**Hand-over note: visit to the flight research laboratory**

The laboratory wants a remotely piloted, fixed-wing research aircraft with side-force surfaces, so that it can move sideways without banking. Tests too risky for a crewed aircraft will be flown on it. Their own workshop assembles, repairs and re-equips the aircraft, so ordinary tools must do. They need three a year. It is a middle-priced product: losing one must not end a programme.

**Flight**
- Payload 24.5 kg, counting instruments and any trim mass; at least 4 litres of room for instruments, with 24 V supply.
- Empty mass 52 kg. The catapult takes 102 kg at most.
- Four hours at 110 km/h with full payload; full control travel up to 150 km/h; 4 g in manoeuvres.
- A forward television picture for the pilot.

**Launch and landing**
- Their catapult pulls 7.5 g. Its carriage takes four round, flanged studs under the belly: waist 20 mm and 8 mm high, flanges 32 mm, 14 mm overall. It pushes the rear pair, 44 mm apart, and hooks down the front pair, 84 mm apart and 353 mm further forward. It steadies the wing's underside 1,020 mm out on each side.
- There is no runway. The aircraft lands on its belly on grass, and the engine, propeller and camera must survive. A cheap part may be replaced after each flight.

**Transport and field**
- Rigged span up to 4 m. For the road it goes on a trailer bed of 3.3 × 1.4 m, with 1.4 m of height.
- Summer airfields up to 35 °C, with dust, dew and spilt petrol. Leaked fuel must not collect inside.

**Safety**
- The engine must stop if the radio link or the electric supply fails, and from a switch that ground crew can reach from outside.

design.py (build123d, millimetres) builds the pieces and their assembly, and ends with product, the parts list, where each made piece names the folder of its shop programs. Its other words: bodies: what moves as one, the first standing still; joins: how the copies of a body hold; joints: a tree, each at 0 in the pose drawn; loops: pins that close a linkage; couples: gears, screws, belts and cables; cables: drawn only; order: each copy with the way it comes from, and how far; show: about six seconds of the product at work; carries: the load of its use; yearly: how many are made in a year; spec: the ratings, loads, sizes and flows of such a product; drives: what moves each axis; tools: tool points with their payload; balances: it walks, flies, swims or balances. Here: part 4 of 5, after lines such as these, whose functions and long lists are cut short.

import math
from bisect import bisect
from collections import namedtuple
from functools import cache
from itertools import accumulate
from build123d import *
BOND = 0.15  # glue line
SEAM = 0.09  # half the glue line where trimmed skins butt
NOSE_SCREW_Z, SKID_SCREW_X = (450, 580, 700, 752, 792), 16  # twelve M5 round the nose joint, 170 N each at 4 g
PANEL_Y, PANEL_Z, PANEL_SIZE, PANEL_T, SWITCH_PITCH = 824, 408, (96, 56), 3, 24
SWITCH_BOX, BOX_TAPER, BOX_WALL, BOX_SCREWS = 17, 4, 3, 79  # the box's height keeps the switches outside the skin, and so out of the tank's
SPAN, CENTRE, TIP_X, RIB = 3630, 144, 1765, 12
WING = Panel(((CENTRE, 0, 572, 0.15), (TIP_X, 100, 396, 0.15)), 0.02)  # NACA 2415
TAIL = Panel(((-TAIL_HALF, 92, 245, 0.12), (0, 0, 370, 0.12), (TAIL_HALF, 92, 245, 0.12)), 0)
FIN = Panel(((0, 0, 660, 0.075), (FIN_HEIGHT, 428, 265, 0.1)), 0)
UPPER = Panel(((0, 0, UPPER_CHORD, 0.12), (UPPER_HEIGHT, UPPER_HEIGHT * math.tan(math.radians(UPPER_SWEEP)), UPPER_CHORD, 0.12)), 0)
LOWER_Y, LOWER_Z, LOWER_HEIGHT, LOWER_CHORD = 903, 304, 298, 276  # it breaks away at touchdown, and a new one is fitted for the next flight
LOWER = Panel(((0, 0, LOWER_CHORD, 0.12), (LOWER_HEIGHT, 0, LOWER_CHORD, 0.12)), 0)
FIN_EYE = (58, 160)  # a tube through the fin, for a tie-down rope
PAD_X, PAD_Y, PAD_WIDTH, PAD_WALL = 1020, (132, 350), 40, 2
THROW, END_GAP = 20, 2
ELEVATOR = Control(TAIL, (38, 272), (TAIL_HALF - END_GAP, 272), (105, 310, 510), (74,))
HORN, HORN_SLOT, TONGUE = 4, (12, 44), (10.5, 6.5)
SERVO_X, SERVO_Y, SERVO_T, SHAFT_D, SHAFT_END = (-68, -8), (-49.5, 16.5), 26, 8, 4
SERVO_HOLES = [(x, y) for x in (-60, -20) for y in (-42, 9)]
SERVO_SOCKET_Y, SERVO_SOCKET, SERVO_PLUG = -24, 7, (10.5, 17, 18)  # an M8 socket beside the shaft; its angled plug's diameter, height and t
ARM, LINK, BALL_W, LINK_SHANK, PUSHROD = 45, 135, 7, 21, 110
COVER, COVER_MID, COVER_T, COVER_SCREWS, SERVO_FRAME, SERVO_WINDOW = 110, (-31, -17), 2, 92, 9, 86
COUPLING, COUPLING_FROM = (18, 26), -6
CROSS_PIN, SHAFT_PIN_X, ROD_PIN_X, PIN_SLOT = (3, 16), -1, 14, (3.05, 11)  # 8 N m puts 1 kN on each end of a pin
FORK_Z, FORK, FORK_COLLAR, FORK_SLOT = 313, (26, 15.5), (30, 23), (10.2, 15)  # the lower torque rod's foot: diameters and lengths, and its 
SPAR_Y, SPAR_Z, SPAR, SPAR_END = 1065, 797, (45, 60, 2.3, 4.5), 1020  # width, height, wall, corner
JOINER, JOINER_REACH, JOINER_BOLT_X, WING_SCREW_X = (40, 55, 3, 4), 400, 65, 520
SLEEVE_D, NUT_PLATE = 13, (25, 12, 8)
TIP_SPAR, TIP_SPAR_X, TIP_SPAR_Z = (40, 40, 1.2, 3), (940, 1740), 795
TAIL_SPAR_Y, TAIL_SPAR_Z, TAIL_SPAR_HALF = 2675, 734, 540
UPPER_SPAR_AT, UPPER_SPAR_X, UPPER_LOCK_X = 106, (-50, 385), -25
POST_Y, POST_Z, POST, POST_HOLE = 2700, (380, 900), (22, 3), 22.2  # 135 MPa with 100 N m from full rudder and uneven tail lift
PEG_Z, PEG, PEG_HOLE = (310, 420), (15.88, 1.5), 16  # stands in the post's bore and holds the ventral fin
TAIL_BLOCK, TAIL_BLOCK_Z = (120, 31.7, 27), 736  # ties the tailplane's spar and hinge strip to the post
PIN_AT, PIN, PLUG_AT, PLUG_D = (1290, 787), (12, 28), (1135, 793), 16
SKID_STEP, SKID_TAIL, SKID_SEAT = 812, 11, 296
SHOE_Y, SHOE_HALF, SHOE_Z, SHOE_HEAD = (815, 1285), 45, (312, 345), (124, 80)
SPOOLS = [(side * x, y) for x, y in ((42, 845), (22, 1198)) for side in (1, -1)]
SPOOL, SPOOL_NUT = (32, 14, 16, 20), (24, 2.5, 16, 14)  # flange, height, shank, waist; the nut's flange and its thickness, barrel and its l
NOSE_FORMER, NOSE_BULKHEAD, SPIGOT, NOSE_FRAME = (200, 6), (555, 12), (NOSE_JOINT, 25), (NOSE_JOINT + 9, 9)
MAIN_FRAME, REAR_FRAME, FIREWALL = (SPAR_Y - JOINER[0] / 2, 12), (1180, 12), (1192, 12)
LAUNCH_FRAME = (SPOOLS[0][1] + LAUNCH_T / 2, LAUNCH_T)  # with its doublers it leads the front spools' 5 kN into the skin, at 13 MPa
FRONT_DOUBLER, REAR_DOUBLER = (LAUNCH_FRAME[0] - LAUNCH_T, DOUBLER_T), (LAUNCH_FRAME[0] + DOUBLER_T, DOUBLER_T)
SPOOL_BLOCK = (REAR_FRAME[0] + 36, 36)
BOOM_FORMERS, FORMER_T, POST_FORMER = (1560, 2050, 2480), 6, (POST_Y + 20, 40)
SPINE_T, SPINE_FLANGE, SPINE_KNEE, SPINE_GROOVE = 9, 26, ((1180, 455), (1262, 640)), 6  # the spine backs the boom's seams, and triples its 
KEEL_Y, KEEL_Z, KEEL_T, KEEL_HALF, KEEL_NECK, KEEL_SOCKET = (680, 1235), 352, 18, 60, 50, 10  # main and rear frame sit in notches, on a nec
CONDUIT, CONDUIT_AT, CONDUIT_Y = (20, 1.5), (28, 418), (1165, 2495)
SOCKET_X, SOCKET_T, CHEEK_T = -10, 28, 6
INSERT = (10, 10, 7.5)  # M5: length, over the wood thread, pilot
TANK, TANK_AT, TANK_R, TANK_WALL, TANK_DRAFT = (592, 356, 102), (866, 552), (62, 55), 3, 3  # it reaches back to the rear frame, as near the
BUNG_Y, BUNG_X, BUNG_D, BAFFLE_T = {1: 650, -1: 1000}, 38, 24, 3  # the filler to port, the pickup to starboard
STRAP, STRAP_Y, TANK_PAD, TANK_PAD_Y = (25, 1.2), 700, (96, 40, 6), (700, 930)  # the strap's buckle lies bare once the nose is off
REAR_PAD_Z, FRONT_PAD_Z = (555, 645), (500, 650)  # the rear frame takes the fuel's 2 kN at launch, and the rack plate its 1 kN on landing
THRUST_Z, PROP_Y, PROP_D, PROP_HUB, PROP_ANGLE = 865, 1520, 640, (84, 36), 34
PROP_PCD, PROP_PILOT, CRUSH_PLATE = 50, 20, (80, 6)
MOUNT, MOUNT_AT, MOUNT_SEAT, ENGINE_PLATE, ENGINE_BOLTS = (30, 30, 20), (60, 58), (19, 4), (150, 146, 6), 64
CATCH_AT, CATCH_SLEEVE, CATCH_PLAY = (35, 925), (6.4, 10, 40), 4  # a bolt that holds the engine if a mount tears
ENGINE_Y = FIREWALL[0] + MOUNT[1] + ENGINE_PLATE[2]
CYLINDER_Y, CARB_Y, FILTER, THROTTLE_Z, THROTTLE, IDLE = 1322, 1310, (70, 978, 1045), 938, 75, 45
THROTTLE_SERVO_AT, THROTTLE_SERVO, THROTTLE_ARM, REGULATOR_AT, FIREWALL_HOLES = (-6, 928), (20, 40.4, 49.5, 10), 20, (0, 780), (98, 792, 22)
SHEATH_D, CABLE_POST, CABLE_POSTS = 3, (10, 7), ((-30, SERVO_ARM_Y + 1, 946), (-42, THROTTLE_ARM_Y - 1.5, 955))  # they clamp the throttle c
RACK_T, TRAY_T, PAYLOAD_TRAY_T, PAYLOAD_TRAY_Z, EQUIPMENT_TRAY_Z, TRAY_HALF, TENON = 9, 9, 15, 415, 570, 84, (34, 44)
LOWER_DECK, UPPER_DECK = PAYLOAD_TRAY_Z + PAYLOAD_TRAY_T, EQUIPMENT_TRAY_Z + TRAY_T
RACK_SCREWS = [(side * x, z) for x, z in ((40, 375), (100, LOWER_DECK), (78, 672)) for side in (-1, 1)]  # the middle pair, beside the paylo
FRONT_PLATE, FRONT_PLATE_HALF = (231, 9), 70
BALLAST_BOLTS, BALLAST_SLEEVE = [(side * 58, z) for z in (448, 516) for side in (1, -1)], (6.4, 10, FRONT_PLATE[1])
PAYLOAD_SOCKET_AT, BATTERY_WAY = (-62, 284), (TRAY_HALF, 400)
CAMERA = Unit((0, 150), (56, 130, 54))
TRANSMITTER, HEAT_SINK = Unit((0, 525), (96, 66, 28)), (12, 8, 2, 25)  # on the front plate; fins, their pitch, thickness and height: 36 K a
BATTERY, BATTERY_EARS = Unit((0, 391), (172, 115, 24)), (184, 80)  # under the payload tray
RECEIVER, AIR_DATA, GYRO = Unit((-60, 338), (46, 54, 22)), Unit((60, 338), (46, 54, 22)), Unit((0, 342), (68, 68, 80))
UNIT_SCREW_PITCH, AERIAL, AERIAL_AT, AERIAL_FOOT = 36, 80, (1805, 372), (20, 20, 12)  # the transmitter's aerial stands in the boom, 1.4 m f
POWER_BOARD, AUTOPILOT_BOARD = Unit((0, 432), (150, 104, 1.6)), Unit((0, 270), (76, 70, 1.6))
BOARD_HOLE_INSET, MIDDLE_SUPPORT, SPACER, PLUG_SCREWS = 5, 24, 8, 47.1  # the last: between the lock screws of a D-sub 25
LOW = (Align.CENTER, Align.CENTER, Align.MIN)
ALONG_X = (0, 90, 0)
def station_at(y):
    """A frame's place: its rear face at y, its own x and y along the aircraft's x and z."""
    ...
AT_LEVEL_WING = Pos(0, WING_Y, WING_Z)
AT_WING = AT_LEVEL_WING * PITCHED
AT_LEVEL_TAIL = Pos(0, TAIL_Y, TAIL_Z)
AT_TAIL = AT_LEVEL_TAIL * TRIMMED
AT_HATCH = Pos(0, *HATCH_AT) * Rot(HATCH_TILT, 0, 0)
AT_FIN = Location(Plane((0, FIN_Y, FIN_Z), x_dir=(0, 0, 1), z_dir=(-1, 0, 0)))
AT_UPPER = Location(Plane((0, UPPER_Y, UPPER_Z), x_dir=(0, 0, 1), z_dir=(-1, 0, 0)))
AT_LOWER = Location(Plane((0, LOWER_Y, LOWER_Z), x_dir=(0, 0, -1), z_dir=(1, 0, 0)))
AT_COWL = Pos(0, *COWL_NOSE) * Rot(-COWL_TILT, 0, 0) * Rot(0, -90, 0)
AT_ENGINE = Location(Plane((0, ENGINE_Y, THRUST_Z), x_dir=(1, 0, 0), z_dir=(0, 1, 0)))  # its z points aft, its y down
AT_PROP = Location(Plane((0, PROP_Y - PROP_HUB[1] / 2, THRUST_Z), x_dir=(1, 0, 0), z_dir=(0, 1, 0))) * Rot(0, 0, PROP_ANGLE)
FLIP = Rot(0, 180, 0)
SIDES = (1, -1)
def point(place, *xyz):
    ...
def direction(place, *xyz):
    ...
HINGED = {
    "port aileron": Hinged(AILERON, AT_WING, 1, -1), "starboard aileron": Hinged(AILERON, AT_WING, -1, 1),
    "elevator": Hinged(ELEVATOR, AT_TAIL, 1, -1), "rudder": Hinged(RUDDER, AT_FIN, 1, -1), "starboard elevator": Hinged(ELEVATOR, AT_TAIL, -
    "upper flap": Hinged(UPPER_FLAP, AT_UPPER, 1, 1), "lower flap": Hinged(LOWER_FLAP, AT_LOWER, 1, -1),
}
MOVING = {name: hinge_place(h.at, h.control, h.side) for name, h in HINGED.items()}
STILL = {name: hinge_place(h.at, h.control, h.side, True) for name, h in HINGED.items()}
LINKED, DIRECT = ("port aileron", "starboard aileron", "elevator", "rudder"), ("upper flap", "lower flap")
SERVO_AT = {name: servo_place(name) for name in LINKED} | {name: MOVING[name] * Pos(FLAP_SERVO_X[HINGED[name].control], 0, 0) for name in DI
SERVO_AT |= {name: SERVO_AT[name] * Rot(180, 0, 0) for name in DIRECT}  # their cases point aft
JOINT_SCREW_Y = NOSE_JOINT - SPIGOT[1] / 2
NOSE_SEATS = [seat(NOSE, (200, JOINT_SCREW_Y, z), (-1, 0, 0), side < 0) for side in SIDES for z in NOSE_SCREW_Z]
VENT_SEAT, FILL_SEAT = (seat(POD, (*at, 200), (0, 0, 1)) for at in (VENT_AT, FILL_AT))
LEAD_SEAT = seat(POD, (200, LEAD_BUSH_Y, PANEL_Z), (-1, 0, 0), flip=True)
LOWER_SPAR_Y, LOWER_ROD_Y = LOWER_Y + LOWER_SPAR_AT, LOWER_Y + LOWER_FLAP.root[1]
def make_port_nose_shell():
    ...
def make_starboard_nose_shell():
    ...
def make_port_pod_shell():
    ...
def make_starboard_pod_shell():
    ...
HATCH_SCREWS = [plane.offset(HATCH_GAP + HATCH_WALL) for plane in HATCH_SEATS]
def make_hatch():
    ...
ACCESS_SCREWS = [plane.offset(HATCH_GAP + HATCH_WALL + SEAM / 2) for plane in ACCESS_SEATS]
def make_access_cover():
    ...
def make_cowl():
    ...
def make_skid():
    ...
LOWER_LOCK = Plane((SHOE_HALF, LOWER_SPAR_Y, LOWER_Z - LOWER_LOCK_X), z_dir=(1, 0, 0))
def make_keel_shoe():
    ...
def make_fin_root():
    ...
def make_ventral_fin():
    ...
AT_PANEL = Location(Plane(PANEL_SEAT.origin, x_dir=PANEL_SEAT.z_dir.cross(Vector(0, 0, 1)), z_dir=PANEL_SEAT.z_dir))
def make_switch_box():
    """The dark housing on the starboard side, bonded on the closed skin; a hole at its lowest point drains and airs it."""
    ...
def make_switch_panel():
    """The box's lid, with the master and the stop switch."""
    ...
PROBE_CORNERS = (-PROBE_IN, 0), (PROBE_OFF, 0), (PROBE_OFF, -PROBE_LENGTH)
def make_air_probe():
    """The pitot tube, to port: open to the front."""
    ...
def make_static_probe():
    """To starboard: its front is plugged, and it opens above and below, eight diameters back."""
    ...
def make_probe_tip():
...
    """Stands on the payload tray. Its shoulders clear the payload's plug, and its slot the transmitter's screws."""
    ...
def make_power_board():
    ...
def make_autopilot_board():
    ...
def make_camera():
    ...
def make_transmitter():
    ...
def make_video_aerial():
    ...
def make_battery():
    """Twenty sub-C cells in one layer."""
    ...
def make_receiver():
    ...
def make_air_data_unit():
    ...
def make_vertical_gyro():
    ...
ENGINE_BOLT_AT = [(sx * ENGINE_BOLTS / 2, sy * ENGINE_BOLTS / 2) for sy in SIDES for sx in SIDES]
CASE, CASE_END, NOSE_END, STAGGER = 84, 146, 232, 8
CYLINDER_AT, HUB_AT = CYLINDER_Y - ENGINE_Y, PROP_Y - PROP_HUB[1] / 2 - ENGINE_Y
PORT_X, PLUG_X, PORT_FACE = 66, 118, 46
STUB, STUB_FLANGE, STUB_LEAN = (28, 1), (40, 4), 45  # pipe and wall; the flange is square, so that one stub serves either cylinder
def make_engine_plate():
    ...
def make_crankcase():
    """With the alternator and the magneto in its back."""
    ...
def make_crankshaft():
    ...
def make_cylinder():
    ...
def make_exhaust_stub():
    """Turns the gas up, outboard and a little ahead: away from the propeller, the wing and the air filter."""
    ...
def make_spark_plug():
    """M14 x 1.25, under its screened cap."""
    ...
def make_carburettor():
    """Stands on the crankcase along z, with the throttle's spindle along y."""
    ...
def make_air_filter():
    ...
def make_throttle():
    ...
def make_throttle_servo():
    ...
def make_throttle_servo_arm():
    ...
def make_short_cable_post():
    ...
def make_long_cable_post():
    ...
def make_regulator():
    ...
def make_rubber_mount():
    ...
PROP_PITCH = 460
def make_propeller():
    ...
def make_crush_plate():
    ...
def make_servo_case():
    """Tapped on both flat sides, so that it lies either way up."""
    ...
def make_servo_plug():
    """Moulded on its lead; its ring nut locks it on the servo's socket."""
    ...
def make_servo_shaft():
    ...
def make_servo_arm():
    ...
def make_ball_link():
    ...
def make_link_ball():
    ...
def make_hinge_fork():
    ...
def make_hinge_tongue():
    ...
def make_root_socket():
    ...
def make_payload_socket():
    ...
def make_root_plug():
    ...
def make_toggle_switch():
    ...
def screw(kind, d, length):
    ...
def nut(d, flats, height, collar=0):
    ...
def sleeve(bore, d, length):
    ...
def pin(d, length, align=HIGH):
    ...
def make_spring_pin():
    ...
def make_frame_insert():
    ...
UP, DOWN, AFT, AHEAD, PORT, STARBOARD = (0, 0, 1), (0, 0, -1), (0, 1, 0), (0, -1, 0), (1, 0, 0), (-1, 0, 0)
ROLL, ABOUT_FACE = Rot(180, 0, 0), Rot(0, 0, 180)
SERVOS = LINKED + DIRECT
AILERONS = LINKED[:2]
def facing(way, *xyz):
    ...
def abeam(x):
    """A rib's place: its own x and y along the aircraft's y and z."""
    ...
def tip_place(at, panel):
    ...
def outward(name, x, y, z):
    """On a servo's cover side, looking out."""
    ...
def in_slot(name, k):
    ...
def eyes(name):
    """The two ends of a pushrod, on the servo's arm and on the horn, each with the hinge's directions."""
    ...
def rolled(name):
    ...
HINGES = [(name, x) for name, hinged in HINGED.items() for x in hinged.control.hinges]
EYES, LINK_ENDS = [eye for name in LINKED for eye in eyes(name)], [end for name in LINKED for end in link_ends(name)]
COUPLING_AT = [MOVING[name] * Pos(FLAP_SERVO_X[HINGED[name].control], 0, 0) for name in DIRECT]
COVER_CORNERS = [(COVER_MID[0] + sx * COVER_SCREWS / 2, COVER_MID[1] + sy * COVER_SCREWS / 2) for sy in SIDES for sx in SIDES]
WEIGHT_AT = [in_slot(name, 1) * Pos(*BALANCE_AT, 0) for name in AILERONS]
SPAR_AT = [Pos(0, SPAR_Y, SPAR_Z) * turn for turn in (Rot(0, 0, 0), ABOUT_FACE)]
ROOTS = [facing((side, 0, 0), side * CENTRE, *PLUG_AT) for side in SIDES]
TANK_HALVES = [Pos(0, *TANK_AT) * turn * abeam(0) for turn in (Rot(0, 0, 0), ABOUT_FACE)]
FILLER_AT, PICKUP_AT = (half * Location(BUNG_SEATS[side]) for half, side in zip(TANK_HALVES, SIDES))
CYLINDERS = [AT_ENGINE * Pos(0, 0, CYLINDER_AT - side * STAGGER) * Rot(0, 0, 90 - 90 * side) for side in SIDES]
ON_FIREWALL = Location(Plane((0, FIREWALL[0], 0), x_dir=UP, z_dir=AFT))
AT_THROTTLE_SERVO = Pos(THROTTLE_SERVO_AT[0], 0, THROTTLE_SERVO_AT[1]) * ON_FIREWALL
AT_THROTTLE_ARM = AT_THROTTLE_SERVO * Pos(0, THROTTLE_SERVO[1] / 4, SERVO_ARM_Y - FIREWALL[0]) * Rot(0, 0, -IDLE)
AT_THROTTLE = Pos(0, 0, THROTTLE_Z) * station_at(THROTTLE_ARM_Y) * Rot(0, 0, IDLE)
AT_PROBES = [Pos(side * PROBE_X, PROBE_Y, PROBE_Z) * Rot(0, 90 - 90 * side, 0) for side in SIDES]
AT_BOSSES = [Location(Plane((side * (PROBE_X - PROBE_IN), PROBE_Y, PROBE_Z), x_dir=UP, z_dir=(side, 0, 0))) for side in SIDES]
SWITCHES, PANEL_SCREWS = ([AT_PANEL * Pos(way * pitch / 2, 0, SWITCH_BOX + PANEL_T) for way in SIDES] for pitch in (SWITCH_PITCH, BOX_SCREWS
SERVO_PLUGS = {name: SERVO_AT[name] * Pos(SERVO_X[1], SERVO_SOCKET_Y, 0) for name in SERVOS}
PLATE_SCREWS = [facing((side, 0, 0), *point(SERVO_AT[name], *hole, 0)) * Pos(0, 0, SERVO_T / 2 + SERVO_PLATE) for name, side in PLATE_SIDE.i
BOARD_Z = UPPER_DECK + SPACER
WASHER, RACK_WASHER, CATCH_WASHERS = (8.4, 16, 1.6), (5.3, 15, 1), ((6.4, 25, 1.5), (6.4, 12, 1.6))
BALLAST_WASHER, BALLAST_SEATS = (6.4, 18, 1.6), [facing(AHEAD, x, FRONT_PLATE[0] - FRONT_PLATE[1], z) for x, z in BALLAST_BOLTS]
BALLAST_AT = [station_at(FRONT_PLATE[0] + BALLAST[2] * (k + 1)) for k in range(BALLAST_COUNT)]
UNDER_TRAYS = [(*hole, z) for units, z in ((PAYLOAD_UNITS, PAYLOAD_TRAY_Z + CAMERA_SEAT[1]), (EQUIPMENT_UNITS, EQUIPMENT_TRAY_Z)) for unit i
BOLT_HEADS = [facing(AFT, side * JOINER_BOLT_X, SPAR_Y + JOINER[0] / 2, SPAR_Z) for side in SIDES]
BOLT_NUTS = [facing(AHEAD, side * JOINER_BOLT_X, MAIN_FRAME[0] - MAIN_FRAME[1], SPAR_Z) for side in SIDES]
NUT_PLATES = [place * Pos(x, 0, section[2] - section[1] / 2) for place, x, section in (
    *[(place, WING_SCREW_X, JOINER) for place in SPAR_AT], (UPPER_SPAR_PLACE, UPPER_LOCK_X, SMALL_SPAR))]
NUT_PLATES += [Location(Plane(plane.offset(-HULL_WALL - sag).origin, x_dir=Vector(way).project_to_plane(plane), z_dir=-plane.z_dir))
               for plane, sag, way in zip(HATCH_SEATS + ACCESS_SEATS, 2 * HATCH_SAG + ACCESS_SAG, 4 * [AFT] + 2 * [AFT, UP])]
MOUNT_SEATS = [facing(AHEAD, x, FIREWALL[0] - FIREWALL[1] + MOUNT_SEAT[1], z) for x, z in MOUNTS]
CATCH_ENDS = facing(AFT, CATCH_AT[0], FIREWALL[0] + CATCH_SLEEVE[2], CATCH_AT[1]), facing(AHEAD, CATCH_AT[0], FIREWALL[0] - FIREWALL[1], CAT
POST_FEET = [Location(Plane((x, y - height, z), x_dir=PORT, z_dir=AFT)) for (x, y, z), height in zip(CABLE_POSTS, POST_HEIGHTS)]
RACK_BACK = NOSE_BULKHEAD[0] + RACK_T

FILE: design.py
AT_BATTERY = Location(Plane((*BATTERY.at, PAYLOAD_TRAY_Z), x_dir=AFT, z_dir=DOWN))
AT_TRANSMITTER = station_at(FRONT_PLATE[0] - FRONT_PLATE[1]) * Pos(*TRANSMITTER.at)
AT_AERIAL = Pos(-SPINE_T / 2 - BOND - AERIAL_FOOT[0] / 2, *AERIAL_AT)
AT_PAYLOAD_SOCKET = facing(DOWN, *PAYLOAD_SOCKET_AT, UPPER_DECK - RIB)
FORMER_HALVES = [(station_at(y), Pos(0, y - FORMER_T, 0) * ABOUT_FACE * station_at(0)) for y in BOOM_FORMERS]
TANK_PADS = [Pos(0, y, KEEL_Z + KEEL_T) for y in TANK_PAD_Y]
TANK_PADS += [Pos(0, 0, z) * station_at(y) for y, levels in ((REAR_FRAME[0] - REAR_FRAME[1], REAR_PAD_Z), (RACK_BACK + TANK_PAD[2], FRONT_PAD_Z)) for z in levels]
AT_VENT, AT_FILL = (Pos(SEAM, 0, 0) * Location(plane) for plane in (VENT_SEAT, FILL_SEAT))
AT_LEAD_BUSH = Pos(-SEAM, 0, 0) * Location(LEAD_SEAT)


def at_each(piece, places):
    return [place * piece for place in places]


if __name__ == "__main__":
    assembly = Compound(children=[
        Pos(0, 0, KEEL_Z) * make_keel_board(),  # Keel board-1
        station_at(SPIGOT[0]) * make_nose_spigot(),  # Nose spigot-1
        station_at(NOSE_FRAME[0]) * make_nose_frame(),  # Nose frame-1
        station_at(LAUNCH_FRAME[0]) * make_launch_frame(),  # Launch frame-1
        station_at(FRONT_DOUBLER[0]) * make_front_doubler(),  # Front doubler-1
        station_at(REAR_DOUBLER[0]) * make_rear_doubler(),  # Rear doubler-1
        station_at(SPOOL_BLOCK[0]) * make_spool_block(),  # Spool block-1
        Pos(0, STRAP_Y, KEEL_Z) * make_tank_saddle(),  # Tank saddle-1
        station_at(MAIN_FRAME[0]) * make_main_frame(),  # Main frame-1
        station_at(REAR_FRAME[0]) * make_rear_frame(),  # Rear frame-1
        station_at(FIREWALL[0]) * make_firewall(),  # Firewall-1
        abeam(-SPINE_T / 2) * make_spine(),  # Spine-1
        *at_each(make_front_boom_former(), FORMER_HALVES[0]),  # Front boom former
        *at_each(make_middle_boom_former(), FORMER_HALVES[1]),  # Middle boom former
        *at_each(make_rear_boom_former(), FORMER_HALVES[2]),  # Rear boom former
        station_at(POST_FORMER[0]) * make_post_former(),  # Post former-1
        AT_AERIAL * make_video_aerial(),  # Video aerial-1
        facing(AFT, CONDUIT_AT[0], CONDUIT_Y[0], CONDUIT_AT[1]) * make_conduit(),  # Conduit-1
        make_conduit_elbow(),  # Conduit elbow-1
        Pos(SEAM, 0, 0) * make_port_pod_shell(),  # Port pod shell-1
        Pos(-SEAM, 0, 0) * make_starboard_pod_shell(),  # Starboard pod shell-1
        make_access_cover(),  # Access cover-1
        *at_each(screw("ISO7380", 5, 12), map(Location, ACCESS_SCREWS)),  # Access screw
        AT_VENT * make_vent_bush(),  # Vent bush-1
        AT_FILL * make_fuel_coupling(),  # Fuel coupling-1
        make_keel_shoe(),  # Keel shoe-1
        *at_each(make_catapult_spool(), [Pos(*spool, SHOE_Z[0]) for spool in SPOOLS]),  # Catapult spool
        *at_each(screw("ISO4762", 6, 70), [facing(DOWN, *spool, SHOE_Z[0] - SPOOL[1]) for spool in SPOOLS]),  # Spool bolt
        *at_each(make_spool_nut(), [Pos(*spool, KEEL_Z + KEEL_T) for spool in SPOOLS]),  # Spool nut
        AT_LEAD_BUSH * make_lead_bush(),  # Lead bush-1
        AT_PANEL * make_switch_box(),  # Switch box-1
        AT_PANEL * Pos(0, 0, SWITCH_BOX) * make_switch_panel(),  # Switch panel-1
        *at_each(screw("TAPPING", 2.9, 9.5), PANEL_SCREWS),  # Panel screw
        *at_each(make_toggle_switch(), SWITCHES),  # Switch
        *at_each(nut(6, 8, 2), SWITCHES),  # Switch nut

        make_port_nose_shell(),  # Port nose shell-1
        make_starboard_nose_shell(),  # Starboard nose shell-1
        station_at(NOSE_FORMER[0]) * make_nose_former(),  # Nose former-1
        station_at(NOSE_BULKHEAD[0]) * make_nose_bulkhead(),  # Nose bulkhead-1
        make_skid(),  # Skid-1
        AT_PROBES[0] * make_air_probe(),  # Air probe-1
        AT_PROBES[1] * make_static_probe(),  # Static probe-1
        AT_PROBES[1] * facing(AHEAD, *PROBE_CORNERS[-1], 0) * make_probe_tip(),  # Probe tip-1
        *at_each(make_probe_boss(), AT_BOSSES),  # Probe boss
        AT_HATCH * make_hatch(),  # Hatch-1
        *at_each(screw("ISO7380", 5, 12), map(Location, HATCH_SCREWS)),  # Hatch screw
        *at_each(make_frame_insert(), [*map(Location, JOINT_INSERTS), *(facing(AFT, x, NOSE_BULKHEAD[0], z) for x, z in RACK_SCREWS)]),  # Frame insert
        *at_each(screw("ISO7380", 5, 12), map(Location, NOSE_SEATS)),  # Nose screw

        *at_each(screw("ISO4762", 5, 50), [facing(DOWN, side * SKID_SCREW_X, JOINT_SCREW_Y, SKID_SEAT) for side in SIDES]),  # Skid screw

        station_at(RACK_BACK) * make_rack_plate(),  # Rack plate-1
        *at_each(sleeve(*RACK_WASHER), [facing(AFT, x, RACK_BACK, z) for x, z in RACK_SCREWS]),  # Rack washer
        *at_each(screw("ISO4762", 5, 20), [facing(AFT, x, RACK_BACK + RACK_WASHER[2], z) for x, z in RACK_SCREWS]),  # Rack screw
        Pos(0, 0, PAYLOAD_TRAY_Z) * make_payload_tray(),  # Payload tray-1
        Pos(0, 0, EQUIPMENT_TRAY_Z) * make_equipment_tray(),  # Equipment tray-1
        station_at(FRONT_PLATE[0]) * make_front_plate(),  # Front plate-1
        *at_each(make_ballast_plate(), BALLAST_AT),  # Ballast plate
        *at_each(sleeve(*BALLAST_SLEEVE), [place * ROLL for place in BALLAST_SEATS]),  # Ballast sleeve
        *at_each(sleeve(*BALLAST_WASHER), BALLAST_SEATS),  # Ballast washer
        *at_each(screw("ISO4762", 6, 120), [place * Pos(0, 0, BALLAST_WASHER[2]) for place in BALLAST_SEATS]),  # Ballast bolt
        *at_each(nut(6, 10, 5.2, 1.8), [facing(AFT, x, BALLAST_AT[-1].position.Y, z) for x, z in BALLAST_BOLTS]),  # Ballast nut
        AT_PAYLOAD_SOCKET * make_payload_socket(),  # Payload socket-1
        Pos(*CAMERA.at, LOWER_DECK) * make_camera(),  # Camera-1
        AT_TRANSMITTER * make_transmitter(),  # Transmitter-1
        AT_BATTERY * make_battery(),  # Battery-1
        *at_each(screw("TAPPING", 2.9, 9.5), [facing(DOWN, *hole, PAYLOAD_TRAY_Z - 2.5) for hole in BATTERY_SCREWS]),  # Battery screw
        Pos(*RECEIVER.at, UPPER_DECK) * make_receiver(),  # Receiver-1
        Pos(*AIR_DATA.at, UPPER_DECK) * make_air_data_unit(),  # Air data unit-1
        Pos(*GYRO.at, UPPER_DECK) * make_vertical_gyro(),  # Vertical gyro-1
        *at_each(screw("ISO4762", 4, 16), [*(facing(DOWN, *hole) for hole in UNDER_TRAYS), *(facing(AFT, x, FRONT_PLATE[0], z) for x, z in unit_screws(TRANSMITTER))]),  # Unit screw
        Pos(*POWER_BOARD.at, BOARD_Z) * make_power_board(),  # Power board-1
        Pos(*AUTOPILOT_BOARD.at, BOARD_Z) * make_autopilot_board(),  # Autopilot board-1
        *at_each(sleeve(3.2, 6, SPACER), [Pos(*hole, UPPER_DECK) for hole in BOARD_SCREWS]),  # Board spacer
        *at_each(screw("TAPPING", 2.9, 16), [Pos(*hole, BOARD_Z + POWER_BOARD.size[2]) for hole in BOARD_SCREWS]),  # Board screw

        TANK_HALVES[0] * make_tank_half(),  # Tank half-1
        TANK_HALVES[1] * make_starboard_tank_half(),  # Starboard tank half-1
        Pos(0, 0, TANK_AT[1]) * station_at(TANK_AT[0] + BAFFLE_T / 2) * make_tank_baffle(),  # Tank baffle-1
        FILLER_AT * make_filler(),  # Filler-1
        PICKUP_AT * make_fuel_pickup(),  # Fuel pickup-1
        *at_each(make_tank_pad(), TANK_PADS),  # Tank pad
        station_at(STRAP_Y) * make_tank_strap(),  # Tank strap-1

        SPAR_AT[0] * make_wing_joiner(),  # Wing joiner-1
        *at_each(screw("ISO4762", 8, 65), [place * Pos(0, 0, WASHER[2]) for place in BOLT_HEADS]),  # Joiner bolt
        *at_each(nut(8, 13, 6.8, 2.4), [place * Pos(0, 0, WASHER[2]) for place in BOLT_NUTS]),  # Joiner nut
        *at_each(sleeve(WASHER[0], SLEEVE_D, JOINER[0] - JOINER[2]), [place * ROLL for place in BOLT_HEADS]),  # Crush sleeve
        *at_each(make_nut_plate(), NUT_PLATES),  # Nut plate
        *at_each(sleeve(*WASHER), BOLT_HEADS + BOLT_NUTS + MOUNT_SEATS),  # Washer
        *at_each(make_centre_rib(), map(abeam, (CENTRE - RIB, -CENTRE))),  # Centre rib
        *at_each(make_root_socket(), ROOTS),  # Root socket
        abeam(SOCKET_X) * make_socket_rib(),  # Socket rib-1
        abeam(SOCKET_X - BOND - CHEEK_T) * make_socket_cheek(),  # Socket cheek-1
        AT_WING * make_upper_centre_skin(),  # Upper centre skin-1
        AT_WING * make_lower_centre_skin(),  # Lower centre skin-1
        AT_DECK * make_centre_deck(),  # Centre deck-1

        AT_LEVEL_WING * make_port_wing_core(),  # Port wing core-1
        AT_LEVEL_WING * make_starboard_wing_core(),  # Starboard wing core-1
        AT_WING * make_port_upper_wing_skin(),  # Port upper wing skin-1
        AT_WING * make_port_lower_wing_skin(),  # Port lower wing skin-1
        AT_WING * make_starboard_upper_wing_skin(),  # Starboard upper wing skin-1
        AT_WING * make_starboard_lower_wing_skin(),  # Starboard lower wing skin-1
        tip_place(AT_WING, WING) * make_port_wing_tip(),  # Port wing tip-1
        tip_place(AT_WING * FLIP, WING) * make_starboard_wing_tip(),  # Starboard wing tip-1
        *at_each(make_main_spar(), SPAR_AT),  # Main spar
        *at_each(make_tip_spar(), [Pos(0, (SPAR[0] - TIP_SPAR[0]) / 2 - SPAR[2] - BOND, TIP_SPAR_Z - SPAR_Z) * place for place in SPAR_AT]),  # Tip spar
        *at_each(make_root_rib(), map(abeam, (CENTRE, -CENTRE - RIB))),  # Root rib
        *at_each(pin(*PIN, LOW), [facing((-side, 0, 0), side * (CENTRE + RIB), *PIN_AT) for side in SIDES]),  # Incidence pin
        *at_each(make_root_plug(), ROOTS),  # Root plug
        *at_each(screw("ISO4762", 5, 16), [facing(DOWN, side * WING_SCREW_X, SPAR_Y, SPAR_Z - SPAR[1] / 2) for side in SIDES]),  # Wing screw
        *at_each(make_wing_pad(), [AT_WING * Pos(side * PAD_X, 0, 0) for side in SIDES]),  # Wing pad
        STRIP_AT["port aileron"] * make_port_aileron_hinge_strip(),  # Port aileron hinge strip-1
        STRIP_AT["starboard aileron"] * make_starboard_aileron_hinge_strip(),  # Starboard aileron hinge strip-1
        *at_each(make_aileron(), [MOVING[name] for name in AILERONS]),  # Aileron
        *at_each(make_balance_arm(), [in_slot(name, 1) for name in AILERONS]),  # Balance arm
        *at_each(make_balance_weight(), [place * Pos(0, 0, HORN) for place in WEIGHT_AT]),  # Balance weight
        *at_each(screw("ISO4762", 4, 16), [place * ROLL for place in WEIGHT_AT]),  # Weight screw

        make_fin_root(),  # Fin root-1
        abeam(0) * make_ventral_fin(),  # Ventral fin-1
        Pos(0, POST_Y, POST_Z[0]) * make_fin_post(),  # Fin post-1
        Pos(0, POST_Y, PEG_Z[0]) * make_ventral_peg(),  # Ventral peg-1
        AT_FIN * Pos(*FIN_EYE, -FIN_EYE_HALF) * make_fin_eye(),  # Fin eye-1
        AT_FIN * make_fin_core(),  # Fin core-1
        AT_FIN * make_port_fin_skin(),  # Port fin skin-1
        AT_FIN * make_starboard_fin_skin(),  # Starboard fin skin-1
        tip_place(AT_FIN, FIN) * make_fin_tip(),  # Fin tip-1
        STRIP_AT["rudder"] * make_rudder_hinge_strip(),  # Rudder hinge strip-1
        MOVING["rudder"] * make_rudder(),  # Rudder-1
        AT_LEVEL_TAIL * make_tailplane_core(),  # Tailplane core-1
        Pos(0, TAIL_SPAR_Y, TAIL_SPAR_Z) * make_tailplane_spar(),  # Tailplane spar-1
        Pos(0, TAIL_BLOCK_Y, TAIL_BLOCK_Z) * make_tailplane_block(),  # Tailplane block-1
        AT_TAIL * make_upper_tailplane_skin(),  # Upper tailplane skin-1
        AT_TAIL * make_lower_tailplane_skin(),  # Lower tailplane skin-1
        *at_each(make_tailplane_tip(), [tip_place(at, TAIL) for at in (AT_TAIL, AT_TAIL * FLIP)]),  # Tailplane tip
        STRIP_AT["elevator"] * make_elevator_hinge_strip(),  # Elevator hinge strip-1
        MOVING["elevator"] * make_port_elevator(),  # Port elevator-1
        MOVING["starboard elevator"] * make_starboard_elevator(),  # Starboard elevator-1
        MOVING["elevator"] * Pos(-ELEVATOR.root[0], 0, 0) * make_elevator_joiner(),  # Elevator joiner-1

        AT_UPPER * make_upper_vane_core(),  # Upper vane core-1
        UPPER_SPAR_PLACE * make_upper_vane_spar(),  # Upper vane spar-1
        AT_UPPER * make_port_upper_vane_skin(),  # Port upper vane skin-1
        AT_UPPER * make_starboard_upper_vane_skin(),  # Starboard upper vane skin-1
        tip_place(AT_UPPER, UPPER) * make_upper_vane_tip(),  # Upper vane tip-1
        STRIP_AT["upper flap"] * make_upper_hinge_strip(),  # Upper hinge strip-1
        MOVING["upper flap"] * make_upper_flap(),  # Upper flap-1
        MOVING["upper flap"] * make_upper_torque_rod(),  # Upper torque rod-1
        abeam(PLATE_X["upper flap"]) * make_upper_servo_plate(),  # Upper servo plate-1
        AT_LOWER * make_lower_vane_core(),  # Lower vane core-1
        LOWER_SPAR_PLACE * make_lower_vane_spar(),  # Lower vane spar-1
        *at_each(make_lower_vane_skin(), (AT_LOWER, AT_LOWER * Pos(LOWER_HEIGHT, 0, 0) * FLIP)),  # Lower vane skin
        tip_place(AT_LOWER, LOWER) * make_lower_vane_tip(),  # Lower vane tip-1
        STRIP_AT["lower flap"] * make_lower_hinge_strip(),  # Lower hinge strip-1
        MOVING["lower flap"] * make_lower_flap(),  # Lower flap-1
        MOVING["lower flap"] * make_flap_dog(),  # Flap dog-1
        Pos(0, LOWER_ROD_Y, FORK_Z) * make_lower_torque_rod(),  # Lower torque rod-1
        abeam(PLATE_X["lower flap"]) * make_lower_servo_plate(),  # Lower servo plate-1
        UPPER_SPAR_PLACE * facing(DOWN, UPPER_LOCK_X, 0, -SOCKET_X - SOCKET_T) * screw("ISO4762", 5, 20),  # Upper vane screw-1
        Location(LOWER_LOCK) * screw("TAPPING", 4.2, 50),  # Lower vane screw-1
        *at_each(make_coupling(), [place * Pos(COUPLING_FROM, 0, 0) * Rot(*ALONG_X) for place in COUPLING_AT]),  # Coupling
        *at_each(make_spring_pin(), [place * facing(AFT, SHAFT_PIN_X, CROSS_PIN[1] / 2, 0) for place in COUPLING_AT]),  # Shaft pin
        *at_each(pin(*CROSS_PIN, LOW), [place * facing(AFT, ROD_PIN_X, -CROSS_PIN[1] / 2, 0) for place in COUPLING_AT]),  # Rod pin
        *at_each(screw("ISO4762", 4, 12), PLATE_SCREWS),  # Plate screw

        *at_each(make_hinge_fork(), [STILL[name] * Pos(x, 0, 0) for name, x in HINGES]),  # Hinge fork
        *at_each(make_hinge_tongue(), [MOVING[name] * Pos(x, 0, 0) for name, x in HINGES]),  # Hinge tongue
        *at_each(make_servo_case(), [SERVO_AT[name] for name in SERVOS]),  # Servo case
        *at_each(make_servo_plug(), SERVO_PLUGS.values()),  # Servo plug
        *at_each(make_servo_shaft(), [SERVO_AT[name] for name in SERVOS]),  # Servo shaft
        *at_each(make_servo_arm(), [Location(SERVO_AT[name].position, MOVING[name].orientation) * rolled(name) for name in LINKED]),  # Servo arm
        *at_each(make_servo_frame(), [SERVO_AT[name] * Pos(*COVER_MID, (HINGED[name].face * (SERVO_T - SERVO_FRAME) - SERVO_FRAME) / 2) for name in LINKED]),  # Servo frame
        *at_each(make_servo_cover(), [SERVO_AT[name] * Pos(0, 0, (HINGED[name].face * (SERVO_T + COVER_T) - COVER_T) / 2) for name in LINKED]),  # Servo cover
        *at_each(screw("ISO7380", 4, 8), [outward(name, *hole, SERVO_T / 2 + COVER_T) for name in LINKED for hole in SERVO_HOLES]),  # Servo screw
        *at_each(screw("TAPPING", 2.9, 9.5), [outward(name, *hole, SERVO_T / 2 + COVER_T) for name in LINKED for hole in COVER_CORNERS]),  # Cover screw
        *at_each(make_horn(), [in_slot(name, 0) for name in LINKED]),  # Horn
        *at_each(make_ball_link(), LINK_ENDS),  # Ball link
        *at_each(make_link_ball(), EYES),  # Link ball
        *at_each(pin(4, PUSHROD), [end * facing(AHEAD, 0, (LINK - PUSHROD) / 2, 0) for end in LINK_ENDS[::2]]),  # Pushrod
        *at_each(nut(4, 7, 2), [end * facing(AFT, 0, LINK_SHANK, 0) for end in LINK_ENDS]),  # Jam nut
        *at_each(screw("ISO4762", 3, 16), [eye * facing(PORT, BALL_W / 2, 0, 0) for eye in EYES]),  # Link screw
        *at_each(nut(3, 5.5, 2.4, 1.6), [eye * facing(STARBOARD, -BALL_W / 2 - HORN, 0, 0) for eye in EYES]),  # Link nut

        *at_each(make_rubber_mount(), [facing(AFT, x, FIREWALL[0], z) for x, z in MOUNTS]),  # Rubber mount
        *at_each(nut(8, 13, 6.8, 2.4), [*(place * Pos(0, 0, WASHER[2]) for place in MOUNT_SEATS), *(facing(AFT, x, ENGINE_Y, z) for x, z in MOUNTS)]),  # Mount nut
        *at_each(make_firewall_bush(), [facing(AFT, side * FIREWALL_HOLES[0], FIREWALL[0], FIREWALL_HOLES[1]) for side in SIDES]),  # Firewall bush
        AT_ENGINE * Pos(0, 0, -ENGINE_PLATE[2]) * make_engine_plate(),  # Engine plate-1
        CATCH_ENDS[0] * ROLL * sleeve(*CATCH_SLEEVE),  # Catch sleeve-1
        CATCH_ENDS[0] * sleeve(*CATCH_WASHERS[0]),  # Catch washer-1
        CATCH_ENDS[0] * Pos(0, 0, CATCH_WASHERS[0][2]) * screw("ISO4762", 6, 65),  # Catch bolt-1
        CATCH_ENDS[1] * sleeve(*CATCH_WASHERS[1]),  # Catch nut washer-1
        CATCH_ENDS[1] * Pos(0, 0, CATCH_WASHERS[1][2]) * nut(6, 10, 5.2, 1.8),  # Catch nut-1
        POST_FEET[0] * make_short_cable_post(),  # Short cable post-1
        POST_FEET[1] * make_long_cable_post(),  # Long cable post-1
        POST_FEET[0] * facing(DOWN, 0, 0, -FIREWALL[1]) * screw("ISO4762", 4, 20),  # Short post screw-1
        POST_FEET[1] * facing(DOWN, 0, 0, -ENGINE_PLATE[2]) * screw("ISO4762", 4, 16),  # Long post screw-1
        *at_each(pin(4, 5), [facing(AFT, x, y + SHEATH_D / 2 + 5, z) for x, y, z in CABLE_POSTS]),  # Sheath screw
        *at_each(screw("ISO4762", 6, 16), [AT_ENGINE * facing(DOWN, *hole, -ENGINE_PLATE[2]) for hole in ENGINE_BOLT_AT]),  # Engine bolt
        AT_ENGINE * make_crankcase(),  # Crankcase-1
        AT_ENGINE * Rot(0, 0, PROP_ANGLE) * make_crankshaft(),  # Crankshaft-1
        *at_each(make_cylinder(), CYLINDERS),  # Cylinder
        *at_each(make_exhaust_stub(), [place * Pos(PORT_X, 0, PORT_FACE) * Rot(0, 0, -side * STUB_LEAN) for place, side in zip(CYLINDERS, SIDES)]),  # Exhaust stub
        *at_each(make_spark_plug(), [place * Pos(PLUG_X, 0, PORT_FACE) for place in CYLINDERS]),  # Spark plug
        Pos(0, CARB_Y, THRUST_Z + CASE / 2) * make_carburettor(),  # Carburettor-1
        Pos(0, CARB_Y, FILTER[1]) * make_air_filter(),  # Air filter-1
        AT_THROTTLE * make_throttle(),  # Throttle-1
        AT_THROTTLE_SERVO * make_throttle_servo(),  # Throttle servo-1
        AT_THROTTLE_ARM * make_throttle_servo_arm(),  # Throttle servo arm-1
        Pos(REGULATOR_AT[0], 0, REGULATOR_AT[1]) * ON_FIREWALL * make_regulator(),  # Regulator-1
        *at_each(screw("TAPPING", 2.9, 9.5), [facing(AFT, x, FIREWALL[0] + 2.5, z) for x, z in THROTTLE_EARS + REGULATOR_EARS]),  # Ear screw
        AT_COWL * make_cowl(),  # Cowl-1
        *at_each(screw("TAPPING", 3.5, 16), COWL_SCREWS),  # Cowl screw
        AT_PROP * make_propeller(),  # Propeller-1
        AT_PROP * Pos(0, 0, PROP_HUB[1]) * make_crush_plate(),  # Crush plate-1
        *at_each(screw("ISO4762", 6, 55), [AT_PROP * Rot(0, 0, 60 * k) * Pos(PROP_PCD / 2, 0, PROP_HUB[1] + CRUSH_PLATE[1]) for k in range(6)]),  # Propeller bolt
    ])

# ---------------------------------------------------------------- pieces

WHITE, ORANGE, BLACK = "white paint", "#e8761c paint", "black paint"
ALUMINIUM = "aluminium 6061-T6"
ENGINE = "petrol motor, two-stroke flat twin 220 cm3, 13.4 kW at 7000 rpm, with magneto, 300 W alternator, carburettor, filter and bent stubs"

SERVO = "servo actuator 24 V 2 A, 250:1 steel spur gears, potentiometer, 6 N m, sealed, with M8 socket"
SMALL_SERVO = "servo actuator in a standard case, 24 V 0.5 A, 1 N m"
FUEL_TANK = "petrol tank to drawing, HDPE, 35.7 litres, welded and leak-tested, with baffle, filling and vent nipples, siphon bleed, and pickup with strainer"


def made(material, finish, *names):
    return {name: {"folder": name.lower().replace(" ", "_"), "material": material, "finish": finish} for name in names}


def standard(size, *names):
    return {name: {"bought": size} for name in names}


def bought(name, material, finish, grams, *threads, **words):
    return {"bought": name, "material": material, "finish": finish, "grams": grams, **({"threads": list(threads)} if threads else {}), **words}


def tapped(d, start, end):
    return {"male": False, "d": d, "pitch": {4: 0.7, 5: 0.8, 6: 1, 8: 1.25}[d], "from": list(start), "to": list(end)}


def unit(name, finish, grams):
    return bought(name, ALUMINIUM, finish, grams, *[tapped(4, (0, y, 0), (0, y, 9)) for y in (-UNIT_SCREW_PITCH / 2, UNIT_SCREW_PITCH / 2)])


def insert(d, grams):
    length, thread, _ = INSERT
    outside = {"male": True, "d": thread, "pitch": -0.5 * (d + 1), "from": [0, 0, 0], "to": [0, 0, -length]}
    return bought(f"self-tapping insert nut for wood, M{d} x {length}, hexagon drive", "zinc", "zinc", grams, tapped(d, (0, 0, -length), (0, 0, -0.5 * d - 1)), outside)


PIECES = {
    **made("ABS", WHITE, "Port nose shell", "Starboard nose shell", "Port pod shell", "Starboard pod shell", "Cowl", "Hatch", "Access cover", *[name.capitalize() for name in SKINS if "tailplane" not in name]),
    **made("ABS", ORANGE, "Upper tailplane skin", "Lower tailplane skin"),
    **made("ABS", "black plastic", "Wing pad"),
    **made("foam", "#d9c98a plastic", "Port wing core", "Starboard wing core", "Tailplane core", "Fin core", "Upper vane core", "Lower vane core"),
    **made("cedar", WHITE, "Port wing tip", "Starboard wing tip", "Fin tip", "Fin root", "Ventral fin", "Upper flap", "Lower flap"),
    **made("cedar", ORANGE, "Aileron", "Port elevator", "Starboard elevator", "Rudder", "Tailplane tip"),
    **made("ash", WHITE, "Skid"),
    **made("ash", BLACK, "Keel shoe"),
    **made("ash", "ash", "Keel board", "Tailplane block", "Spool block", "Tank saddle"),
    **made("beech", "beech", "Socket rib", "Socket cheek"),
    **made("spruce", "spruce", "Port aileron hinge strip", "Starboard aileron hinge strip", "Elevator hinge strip", "Rudder hinge strip", "Upper hinge strip", "Lower hinge strip",
           "Lower vane spar", "Post former"),
    **made("plywood", WHITE, "Upper vane tip", "Lower vane tip", "Centre deck"),
    **made("plywood", "plywood", "Spine", "Nose former", "Nose bulkhead", "Nose spigot", "Nose frame", "Main frame", "Rear frame", "Firewall", "Front boom former", "Middle boom former",
           "Rear boom former", "Centre rib", "Root rib", "Servo frame", "Upper servo plate", "Lower servo plate", "Rack plate", "Payload tray", "Equipment tray", "Front plate",
           "Launch frame", "Front doubler", "Rear doubler"),
    **made("aluminium 7075-T6", "aluminium", "Wing joiner"),
    **made("aluminium 7075-T6", "aluminium", "Lower torque rod"),
    **made("stainless steel 304", "stainless steel", "Ballast plate"),  # not magnetic, since the compass stands right over it
    **made(ALUMINIUM, "aluminium", *[name.capitalize() for name in TUBES if name != "wing joiner"], "Nut plate", "Fin post", "Ventral peg", "Horn", "Balance arm", "Coupling", "Engine plate", "Crush plate",
           "Short cable post", "Long cable post", "Probe tip"),
    **made(ALUMINIUM, WHITE, "Servo cover"),
    **made("stainless steel 304", "stainless steel", "Upper torque rod", "Elevator joiner", "Air probe", "Static probe", "Catapult spool", "Spool nut"),
    **made("brass C360", "brass", "Balance weight"),
    **made("foam", "black rubber", "Tank pad"),
    **made("PVC", "grey plastic", "Conduit"),
    **made("PVC", "black plastic", "Fin eye"),
    **made("PA12", "black plastic", "Switch box", "Switch panel", "Probe boss", "Conduit elbow"),
    **made("PA12", "white plastic", "Flap dog"),
    **made("FR4", "green plastic", "Power board", "Autopilot board"),

    "Crankcase": bought(ENGINE, "aluminium A380", "aluminium", 2600, *[tapped(6, (*hole, 0), (*hole, 13)) for hole in ENGINE_BOLT_AT]),
    "Crankshaft": bought(ENGINE, "alloy steel 42CrMo4", "steel", 2100, *[tapped(6, point(Rot(0, 0, 60 * k), PROP_PCD / 2, 0, HUB_AT), point(Rot(0, 0, 60 * k), PROP_PCD / 2, 0, HUB_AT - 16)) for k in range(6)]),
    "Cylinder": bought(ENGINE, "aluminium A380", "aluminium", 1150),
    "Exhaust stub": bought(ENGINE, "stainless steel 304", "blackened steel", 180),
    "Spark plug": bought(ENGINE, "mild steel S235", "steel", 60),
    "Carburettor": bought(ENGINE, "aluminium A380", "aluminium", 330),
    "Air filter": bought(ENGINE, "PA6", "black plastic", 110),
    "Throttle": bought(ENGINE, "brass C360", "brass", 15),
    "Regulator": bought("rectifier regulator 28 V 300 W", ALUMINIUM, BLACK, 90),
    "Propeller": bought(f"pusher propeller, two blades, laminated maple with fuel-proof lacquer, {PROP_D} x {PROP_PITCH}", "maple", "maple", 480),
    "Rubber mount": bought("rubber buffer mount 30 x 30 M8, two studs 20 mm, chloroprene", "rubber CR", "black rubber", 57,
                           *[tapped(8, (0, 0, z), (0, 0, z + way * MOUNT[2])) | {"male": True} for z, way in ((0, -1), (MOUNT[1], 1))]),
    "Vent bush": bought("flanged rubber cable bush 12 x 8 x 6", "rubber NBR", "black rubber", 1),
    "Lead bush": bought("flanged rubber cable bush 12 x 8 x 3", "rubber NBR", "black rubber", 1),
    "Fuel coupling": bought("self-sealing fuel coupling, bond-in 12, for hose of 5 bore", "brass C360", "nickel plated", 9),
    "Firewall bush": bought("flanged rubber cable bush 22 x 18 x 13", "rubber NBR", "black rubber", 3),
    "Catch sleeve": bought("spacer sleeve 6.4 x 10 x 40", ALUMINIUM, "aluminium", 5),
    "Catch washer": bought("large or penny washer M6, 25 x 1.5, zinc steel", "mild steel", "zinc steel", 5.4),
    "Rack washer": bought("large or penny washer ISO7093 M5, 15 x 1, zinc steel", "mild steel", "zinc steel", 1.2),
    "Ballast washer": bought("large or penny washer ISO7093 M6, 18 x 1.6, zinc steel", "mild steel", "zinc steel", 2.8),
    "Ballast sleeve": bought("spacer sleeve 6.4 x 10 x 9", ALUMINIUM, "aluminium", 1.1),
    "Servo case": bought(SERVO, ALUMINIUM, BLACK, 325, *[tapped(4, (*hole, way * SERVO_T / 2), (*hole, way * (SERVO_T / 2 - 8))) for hole in SERVO_HOLES for way in SIDES],
                         tapped(8, *[(SERVO_X[1] + x, SERVO_SOCKET_Y, 0) for x in (0, SERVO_SOCKET)]) | {"male": True, "pitch": 1}),
    "Servo plug": bought("angled circular plug M8 x 1, 3 poles, 4 A, keyed, moulded on its lead", "PA6", "black plastic", 6, tapped(8, (0, 0, 0), (SERVO_SOCKET + 0.5, 0, 0)) | {"pitch": 1}),
    "Servo shaft": bought(SERVO, "stainless steel 304", "steel", 10),
    "Servo arm": bought(SERVO, ALUMINIUM, "aluminium", 12),
    "Throttle servo": bought(SMALL_SERVO, "ABS", "black plastic", 53),
    "Throttle servo arm": bought(SMALL_SERVO, "PA6", "white plastic", 2),
    "Hinge fork": bought("pin hinge 4.8, nylon, 3 mm steel pin", "PA6-GF30", "white plastic", 1),
    "Hinge tongue": bought("pin hinge 4.8, nylon, 3 mm steel pin", "PA6-GF30", "white plastic", 1),
    "Ball link": bought("ball link rod end M4, bore 3", "PA6-GF30", "black plastic", 2, tapped(4, (0, LINK_SHANK, 0), (0, LINK_SHANK - 11, 0))),
    "Link ball": bought("ball link rod end M4, bore 3", "brass C360", "brass", 2),
    "Root socket": bought("circular socket 16, 4 poles, 5 A, keyed", "PA6-GF30", "black plastic", 10),
    "Payload socket": bought("circular socket 16, 4 poles, 5 A, keyed", "PA6-GF30", "black plastic", 10),
    "Root plug": bought("circular plug 16, 4 poles, 5 A, keyed", "PA6-GF30", "black plastic", 8),
    "Battery": bought("battery pack NiCd 24 V 2.4 Ah, with 20 A fuse and thermal cut-out", "ABS", "#2a4a8a plastic", 1300),
    "Camera": unit("television camera 24 V 6 W, with pinhole lens", BLACK, 650),
    "Transmitter": unit("video and telemetry transmitter 24 V 25 W, with finned heat sink", BLACK, 430),
    "Video aerial": bought("stub aerial 50 ohm, on a foot", "PA6", "black plastic", 20),
    "Receiver": unit("command receiver 5 V, with aerial", BLACK, 90),
    "Air data unit": unit("air data sensor 5 V, airspeed and height, with two nipples", "aluminium", 80),
    "Vertical gyro": unit("vertical gyro with yaw rate gyro and compass, 24 V 8 W", "grey paint", 750),
    "Shaft pin": bought("slotted spring pin ISO 8752 3 x 16, heavy duty, 6.32 kN", "spring steel", "oiled spring steel", 0.5, flexible=True),
    "Crush sleeve": bought("spacer sleeve 8.4 x 13 x 37", ALUMINIUM, "aluminium", 8),
    "Board spacer": bought("spacer sleeve 3.2 x 6 x 8", "PA6", "white plastic", 0.2),
    "Tank strap": bought("webbing strap 25 with cam buckle", "fabric", "black fabric", 60, flexible=True),
    "Tank half": bought(FUEL_TANK, "HDPE", "#e6e3d8 plastic", 924),
    "Starboard tank half": bought(FUEL_TANK, "HDPE", "#e6e3d8 plastic", 924),
    "Tank baffle": bought(FUEL_TANK, "HDPE", "#e6e3d8 plastic", 172),
    "Filler": bought(FUEL_TANK, "HDPE", "red plastic", 18),
    "Fuel pickup": bought(FUEL_TANK, "HDPE", "black plastic", 20),
    "Switch": bought("sealed miniature toggle switch IP67, two poles, on-on, 3 A, bush M6 x 0.75", "brass", "nickel plated", 5.5,
                     {"male": True, "d": 6, "pitch": 0.75, "from": [0, 0, 0.5 - PANEL_T], "to": [0, 0, 9 - PANEL_T]}),
    "Switch nut": bought("thin panel nut M6x0.75, hexagon 8, 2 thick, brass", "brass", "nickel plated", 0.5, tapped(6, (0, 0, 0), (0, 0, 2)) | {"pitch": 0.75}),
    "Frame insert": insert(5, 2),

    # Screws without a lock nut go into metal with threadlocker, and the propeller's bolts are wired in pairs; neither is drawn
    **standard("ISO2338 12x28", "Incidence pin"), **standard("ISO2338 3x16", "Rod pin"), **standard("ROD M4x110", "Pushrod"), **standard("ISO7089 M8", "Washer"),
    **standard("ISO4035 M4", "Jam nut"), **standard("ISO10511 M3", "Link nut"), **standard("ISO7040 M8", "Joiner nut", "Mount nut"), **standard("ISO4026 M4x5", "Sheath screw"),
    **standard("ISO7089 M6", "Catch nut washer"), **standard("ISO7040 M6", "Catch nut", "Ballast nut"), **standard("ISO4762 M4x20", "Short post screw"),
    **standard("ISO7380 M4x8", "Servo screw"), **standard("ISO7380 M5x12", "Nose screw", "Hatch screw", "Access screw"), **standard("TAPPING 4.2x50", "Lower vane screw"),
    **standard("TAPPING 2.9x9.5", "Cover screw", "Ear screw", "Battery screw", "Panel screw"), **standard("TAPPING 2.9x16", "Board screw"), **standard("TAPPING 3.5x16", "Cowl screw"),
    **standard("ISO4762 M3x16", "Link screw"), **standard("ISO4762 M4x12", "Plate screw"), **standard("ISO4762 M4x16", "Unit screw", "Weight screw", "Long post screw"),
    **standard("ISO4762 M5x16", "Wing screw"), **standard("ISO4762 M5x20", "Upper vane screw", "Rack screw"), **standard("ISO4762 M5x50", "Skid screw"),
    **standard("ISO4762 M6x16", "Engine bolt"), **standard("ISO4762 M6x55", "Propeller bolt"), **standard("ISO4762 M6x65", "Catch bolt"),
    **standard("ISO4762 M6x120", "Ballast bolt"), **standard("ISO4762 M6x70", "Spool bolt"), **standard("ISO4762 M8x65", "Joiner bolt"),
}


# ---------------------------------------------------------------- bodies, joins and joints


def one(*pieces):
    return [f"{piece}-1" for piece in pieces]


def copies(piece, count, start=0):
    return [f"{piece}-{start + k + 1}" for k in range(count)]


def set_of(name, piece, count=1):
    """The copies of a piece that belong to one servo's control."""
    return copies(piece, count, count * SERVOS.index(name))


def hinges(piece, *names):
    return [f"{piece}-{k + 1}" for k, (name, _) in enumerate(HINGES) if name in names]


def joined(how, piece, *others):
    return [[piece if piece[-1].isdigit() else f"{piece}-1", other if other[-1].isdigit() else f"{other}-1", how] for other in others]


def glued(piece, *others):
    return joined("glue", piece, *others)


SURFACE = dict(zip(HINGED, ("Aileron-1", "Aileron-2", *one("Port elevator", "Rudder", "Starboard elevator", "Upper flap", "Lower flap"))))
HINGE_STRIP = dict(zip(HINGED, one(*[f"{which} hinge strip" for which in ("Port aileron", "Starboard aileron", "Elevator", "Rudder", "Elevator", "Upper", "Lower")])))
FORMERS = [copies(f"{which} boom former", 2) for which in ("Front", "Middle", "Rear")]  # port, starboard
BODIES = {"airframe": one("Keel board")} | {name: [SURFACE[name], *hinges("Hinge tongue", name)] for name in SERVOS}
BODIES["elevator"] += [*one("Starboard elevator", "Elevator joiner"), *hinges("Hinge tongue", "starboard elevator")]
BODIES["lower flap"] += one("Flap dog")
for name in LINKED:
    on_arm, on_horn = zip(*[set_of(name, piece, 2) for piece in ("Link ball", "Link screw", "Link nut")])
    BODIES[name] += [*set_of(name, "Horn"), *on_horn]
    BODIES[f"{name} arm"] = [*set_of(name, "Servo shaft"), *set_of(name, "Servo arm"), *on_arm]
    BODIES[f"{name} pushrod"] = [*set_of(name, "Pushrod"), *set_of(name, "Ball link", 2), *set_of(name, "Jam nut", 2)]
for name in AILERONS:
    BODIES[name] += [copy for piece in ("Balance arm", "Balance weight", "Weight screw") for copy in set_of(name, piece)]
for k, name in enumerate(DIRECT):
    BODIES[name] += [f"{name.split()[0].capitalize()} torque rod-1", *[f"{piece}-{k + 1}" for piece in ("Coupling", "Shaft pin", "Rod pin")], *set_of(name, "Servo shaft")]
BODIES |= {"propeller": [*one("Crankshaft", "Propeller", "Crush plate"), *copies("Propeller bolt", 6)], "throttle": one("Throttle"), "throttle arm": one("Throttle servo arm")}

JOINS = [
    *glued("Keel board", "Nose spigot", "Nose frame", "Main frame", "Rear frame", "Spine", "Lower servo plate", "Tank pad-2", *copies("Spool nut", 2, 2)),
    *glued("Keel board", "Launch frame", "Front doubler", "Rear doubler", "Spool block", "Tank saddle"), *glued("Tank saddle", "Tank pad-1"),
    *glued("Launch frame", "Front doubler", "Rear doubler", *copies("Spool nut", 2)), *glued("Spool block", "Rear frame"),
    *glued("Nose frame", "Nose spigot"), *glued("Rear frame", "Lower servo plate", *copies("Tank pad", 2, 2)),
    *glued("Spine", "Rear frame", "Post former", "Video aerial", *[half for halves in FORMERS for half in halves]), *glued("Conduit", "Rear frame", "Conduit elbow", *[halves[0] for halves in FORMERS]),
    *[join for k, side in enumerate(("Port", "Starboard")) for join in (
        *glued(f"{side} pod shell", "Nose frame", "Main frame", "Rear frame", "Spine", *[halves[k] for halves in FORMERS], "Post former", "Keel shoe", "Fin root", "Ventral fin"),
        *glued(f"{side} pod shell", "Launch frame", "Front doubler", "Rear doubler", "Spool block"), *glued(f"{side} nose shell", "Nose former", "Nose bulkhead", "Skid"))],
    *[join for side in ("Port", "Starboard") for join in glued(f"{side} pod shell", "Lower centre skin", "Upper centre skin")],  # the saddle pushes wing and engine along at launch
    *glued("Port pod shell", "Starboard pod shell", "Vent bush", "Fuel coupling", *copies("Nut plate", 4, 7)), *glued("Starboard pod shell", "Switch box", "Lead bush"),
    *glued("Port nose shell", "Starboard nose shell", "Probe boss-1", *copies("Nut plate", 2, 3)), *glued("Starboard nose shell", "Probe boss-2", *copies("Nut plate", 2, 5)),
    *glued("Air probe", "Probe boss-1"), *glued("Static probe", "Probe boss-2", "Probe tip"),
    *glued("Rack plate", "Payload tray", "Equipment tray", *copies("Tank pad", 2, 4)), *glued("Front plate", "Payload tray", "Equipment tray"), *glued("Equipment tray", "Payload socket"),
    *joined("weld", "Tank half", "Starboard tank half", "Tank baffle", "Filler"), *joined("weld", "Starboard tank half", "Tank baffle", "Fuel pickup"),  # by the tank's maker
    *joined("tie", "Tank strap", "Tank saddle", "Tank half", "Starboard tank half"),  # passed round and buckled, not knotted
    *glued("Wing joiner", *copies("Nut plate", 2)), *glued("Upper vane spar", "Nut plate-3"),
    *glued("Firewall", "Rear frame", *copies("Firewall bush", 2)), *glued("Socket rib", "Main frame", "Socket cheek", "Upper centre skin", "Lower centre skin"),
    *glued("Upper servo plate", "Wing joiner", "Rear frame"), *glued("Lower centre skin", "Firewall", "Centre deck"), *glued("Centre deck", *copies("Centre rib", 2)),
    *[join for k, side in enumerate(("Port", "Starboard"), 1) for join in (
        *glued(f"Centre rib-{k}", "Wing joiner", "Firewall", "Upper centre skin", "Lower centre skin", f"Root socket-{k}"),
        *glued(f"{side} wing core", f"{side} upper wing skin", f"{side} lower wing skin", f"{side} wing tip", *[f"{piece}-{k}" for piece in ("Main spar", "Tip spar", "Root rib", "Servo frame")]),
        *glued(f"{side} aileron hinge strip", f"{side} wing core", f"{side} upper wing skin", f"{side} lower wing skin"),
        *glued(f"Root rib-{k}", f"{side} upper wing skin", f"{side} lower wing skin", f"Main spar-{k}", f"Incidence pin-{k}", f"Root plug-{k}"),
        *glued(f"Main spar-{k}", f"Tip spar-{k}"), *glued(f"{side} lower wing skin", f"Wing pad-{k}"), *glued(f"Aileron-{k}", f"Balance arm-{k}"))],
    *glued("Fin core", "Port fin skin", "Starboard fin skin", "Fin tip", "Fin root", "Fin post", "Fin eye", "Rudder hinge strip", "Servo frame-4", "Upper tailplane skin", "Lower tailplane skin"),
    *[join for piece in ("Fin root", "Rudder hinge strip") for join in glued(piece, "Port fin skin", "Starboard fin skin")],
    *glued("Fin post", "Fin root", "Post former", "Tailplane block"), *glued("Ventral peg", "Post former", "Fin post", "Ventral fin"),
    *glued("Tailplane block", "Tailplane spar", "Elevator hinge strip"), *glued("Elevator hinge strip", "Upper tailplane skin", "Lower tailplane skin"),
    *glued("Tailplane core", "Upper tailplane skin", "Lower tailplane skin", "Tailplane spar", "Elevator hinge strip", "Servo frame-3", *copies("Tailplane tip", 2)),
    *glued("Elevator joiner", "Port elevator", "Starboard elevator"),
    *glued("Upper vane core", "Port upper vane skin", "Starboard upper vane skin", "Upper vane spar", "Upper vane tip", "Upper hinge strip"), *glued("Upper flap", "Upper torque rod"),
    *glued("Lower vane core", *copies("Lower vane skin", 2), "Lower vane spar", "Lower vane tip", "Lower hinge strip"), *glued("Lower flap", "Flap dog"),
    *glued("Upper hinge strip", "Port upper vane skin", "Starboard upper vane skin"), *glued("Lower hinge strip", *copies("Lower vane skin", 2)),
    *glued("Upper torque rod", "Rod pin-1"), *glued("Lower torque rod", "Rod pin-2"),
    *[join for k, name in enumerate(DIRECT, 1) for join in joined("press", f"Shaft pin-{k}", f"Coupling-{k}", *set_of(name, "Servo shaft"))],
    *[join for name in LINKED for join in glued(SURFACE[name], *set_of(name, "Horn"))],
    *[join for name in HINGED for join in (*glued(SURFACE[name], *hinges("Hinge tongue", name)), *glued(HINGE_STRIP[name], *hinges("Hinge fork", name)))],
]


def hinge(name, on, moves, place, axis=PORT, **words):
    return {"name": name, "type": "hinge", "on": on, "moves": moves, "at": place.position, "axis": direction(place, *axis), **words}


JOINTS = [
    *[hinge(name, "airframe", name, MOVING[name], range=[-THROW, THROW]) for name in SERVOS],
    *[hinge(f"{name} servo", "airframe", f"{name} arm", SERVO_AT[name]) for name in LINKED],
    *[hinge(f"{name} link", f"{name} arm", f"{name} pushrod", eyes(name)[0]) for name in LINKED],
    hinge("propeller", "airframe", "propeller", AT_PROP, DOWN),
    hinge("throttle", "airframe", "throttle", AT_THROTTLE, DOWN, range=[0, THROTTLE]),
    hinge("throttle servo", "airframe", "throttle arm", AT_THROTTLE_ARM, DOWN, range=[0, THROTTLE]),
]


# ---------------------------------------------------------------- cables and hoses


def lead(d, finish, *corners, ends=("airframe", "airframe"), bend=3.3):
    """Straight runs between corners, which are rounded to `bend` diameters."""
    corners = [Vector(corner) for corner in corners]
    ways = [(b - a).normalized() for a, b in zip(corners, corners[1:])]
    through = [[ends[0], corners[0], ways[0]]]
    for corner, before, after in zip(corners[1:], ways, ways[1:]):
        back = max(bend * d * math.tan(math.radians(before.get_angle(after)) / 2), d)
        through += [["airframe", corner - before * back, before], ["airframe", corner + after * back, after]]
    return {"d": d, "finish": finish, "through": [*through, [ends[1], corners[-1], ways[-1]]]}
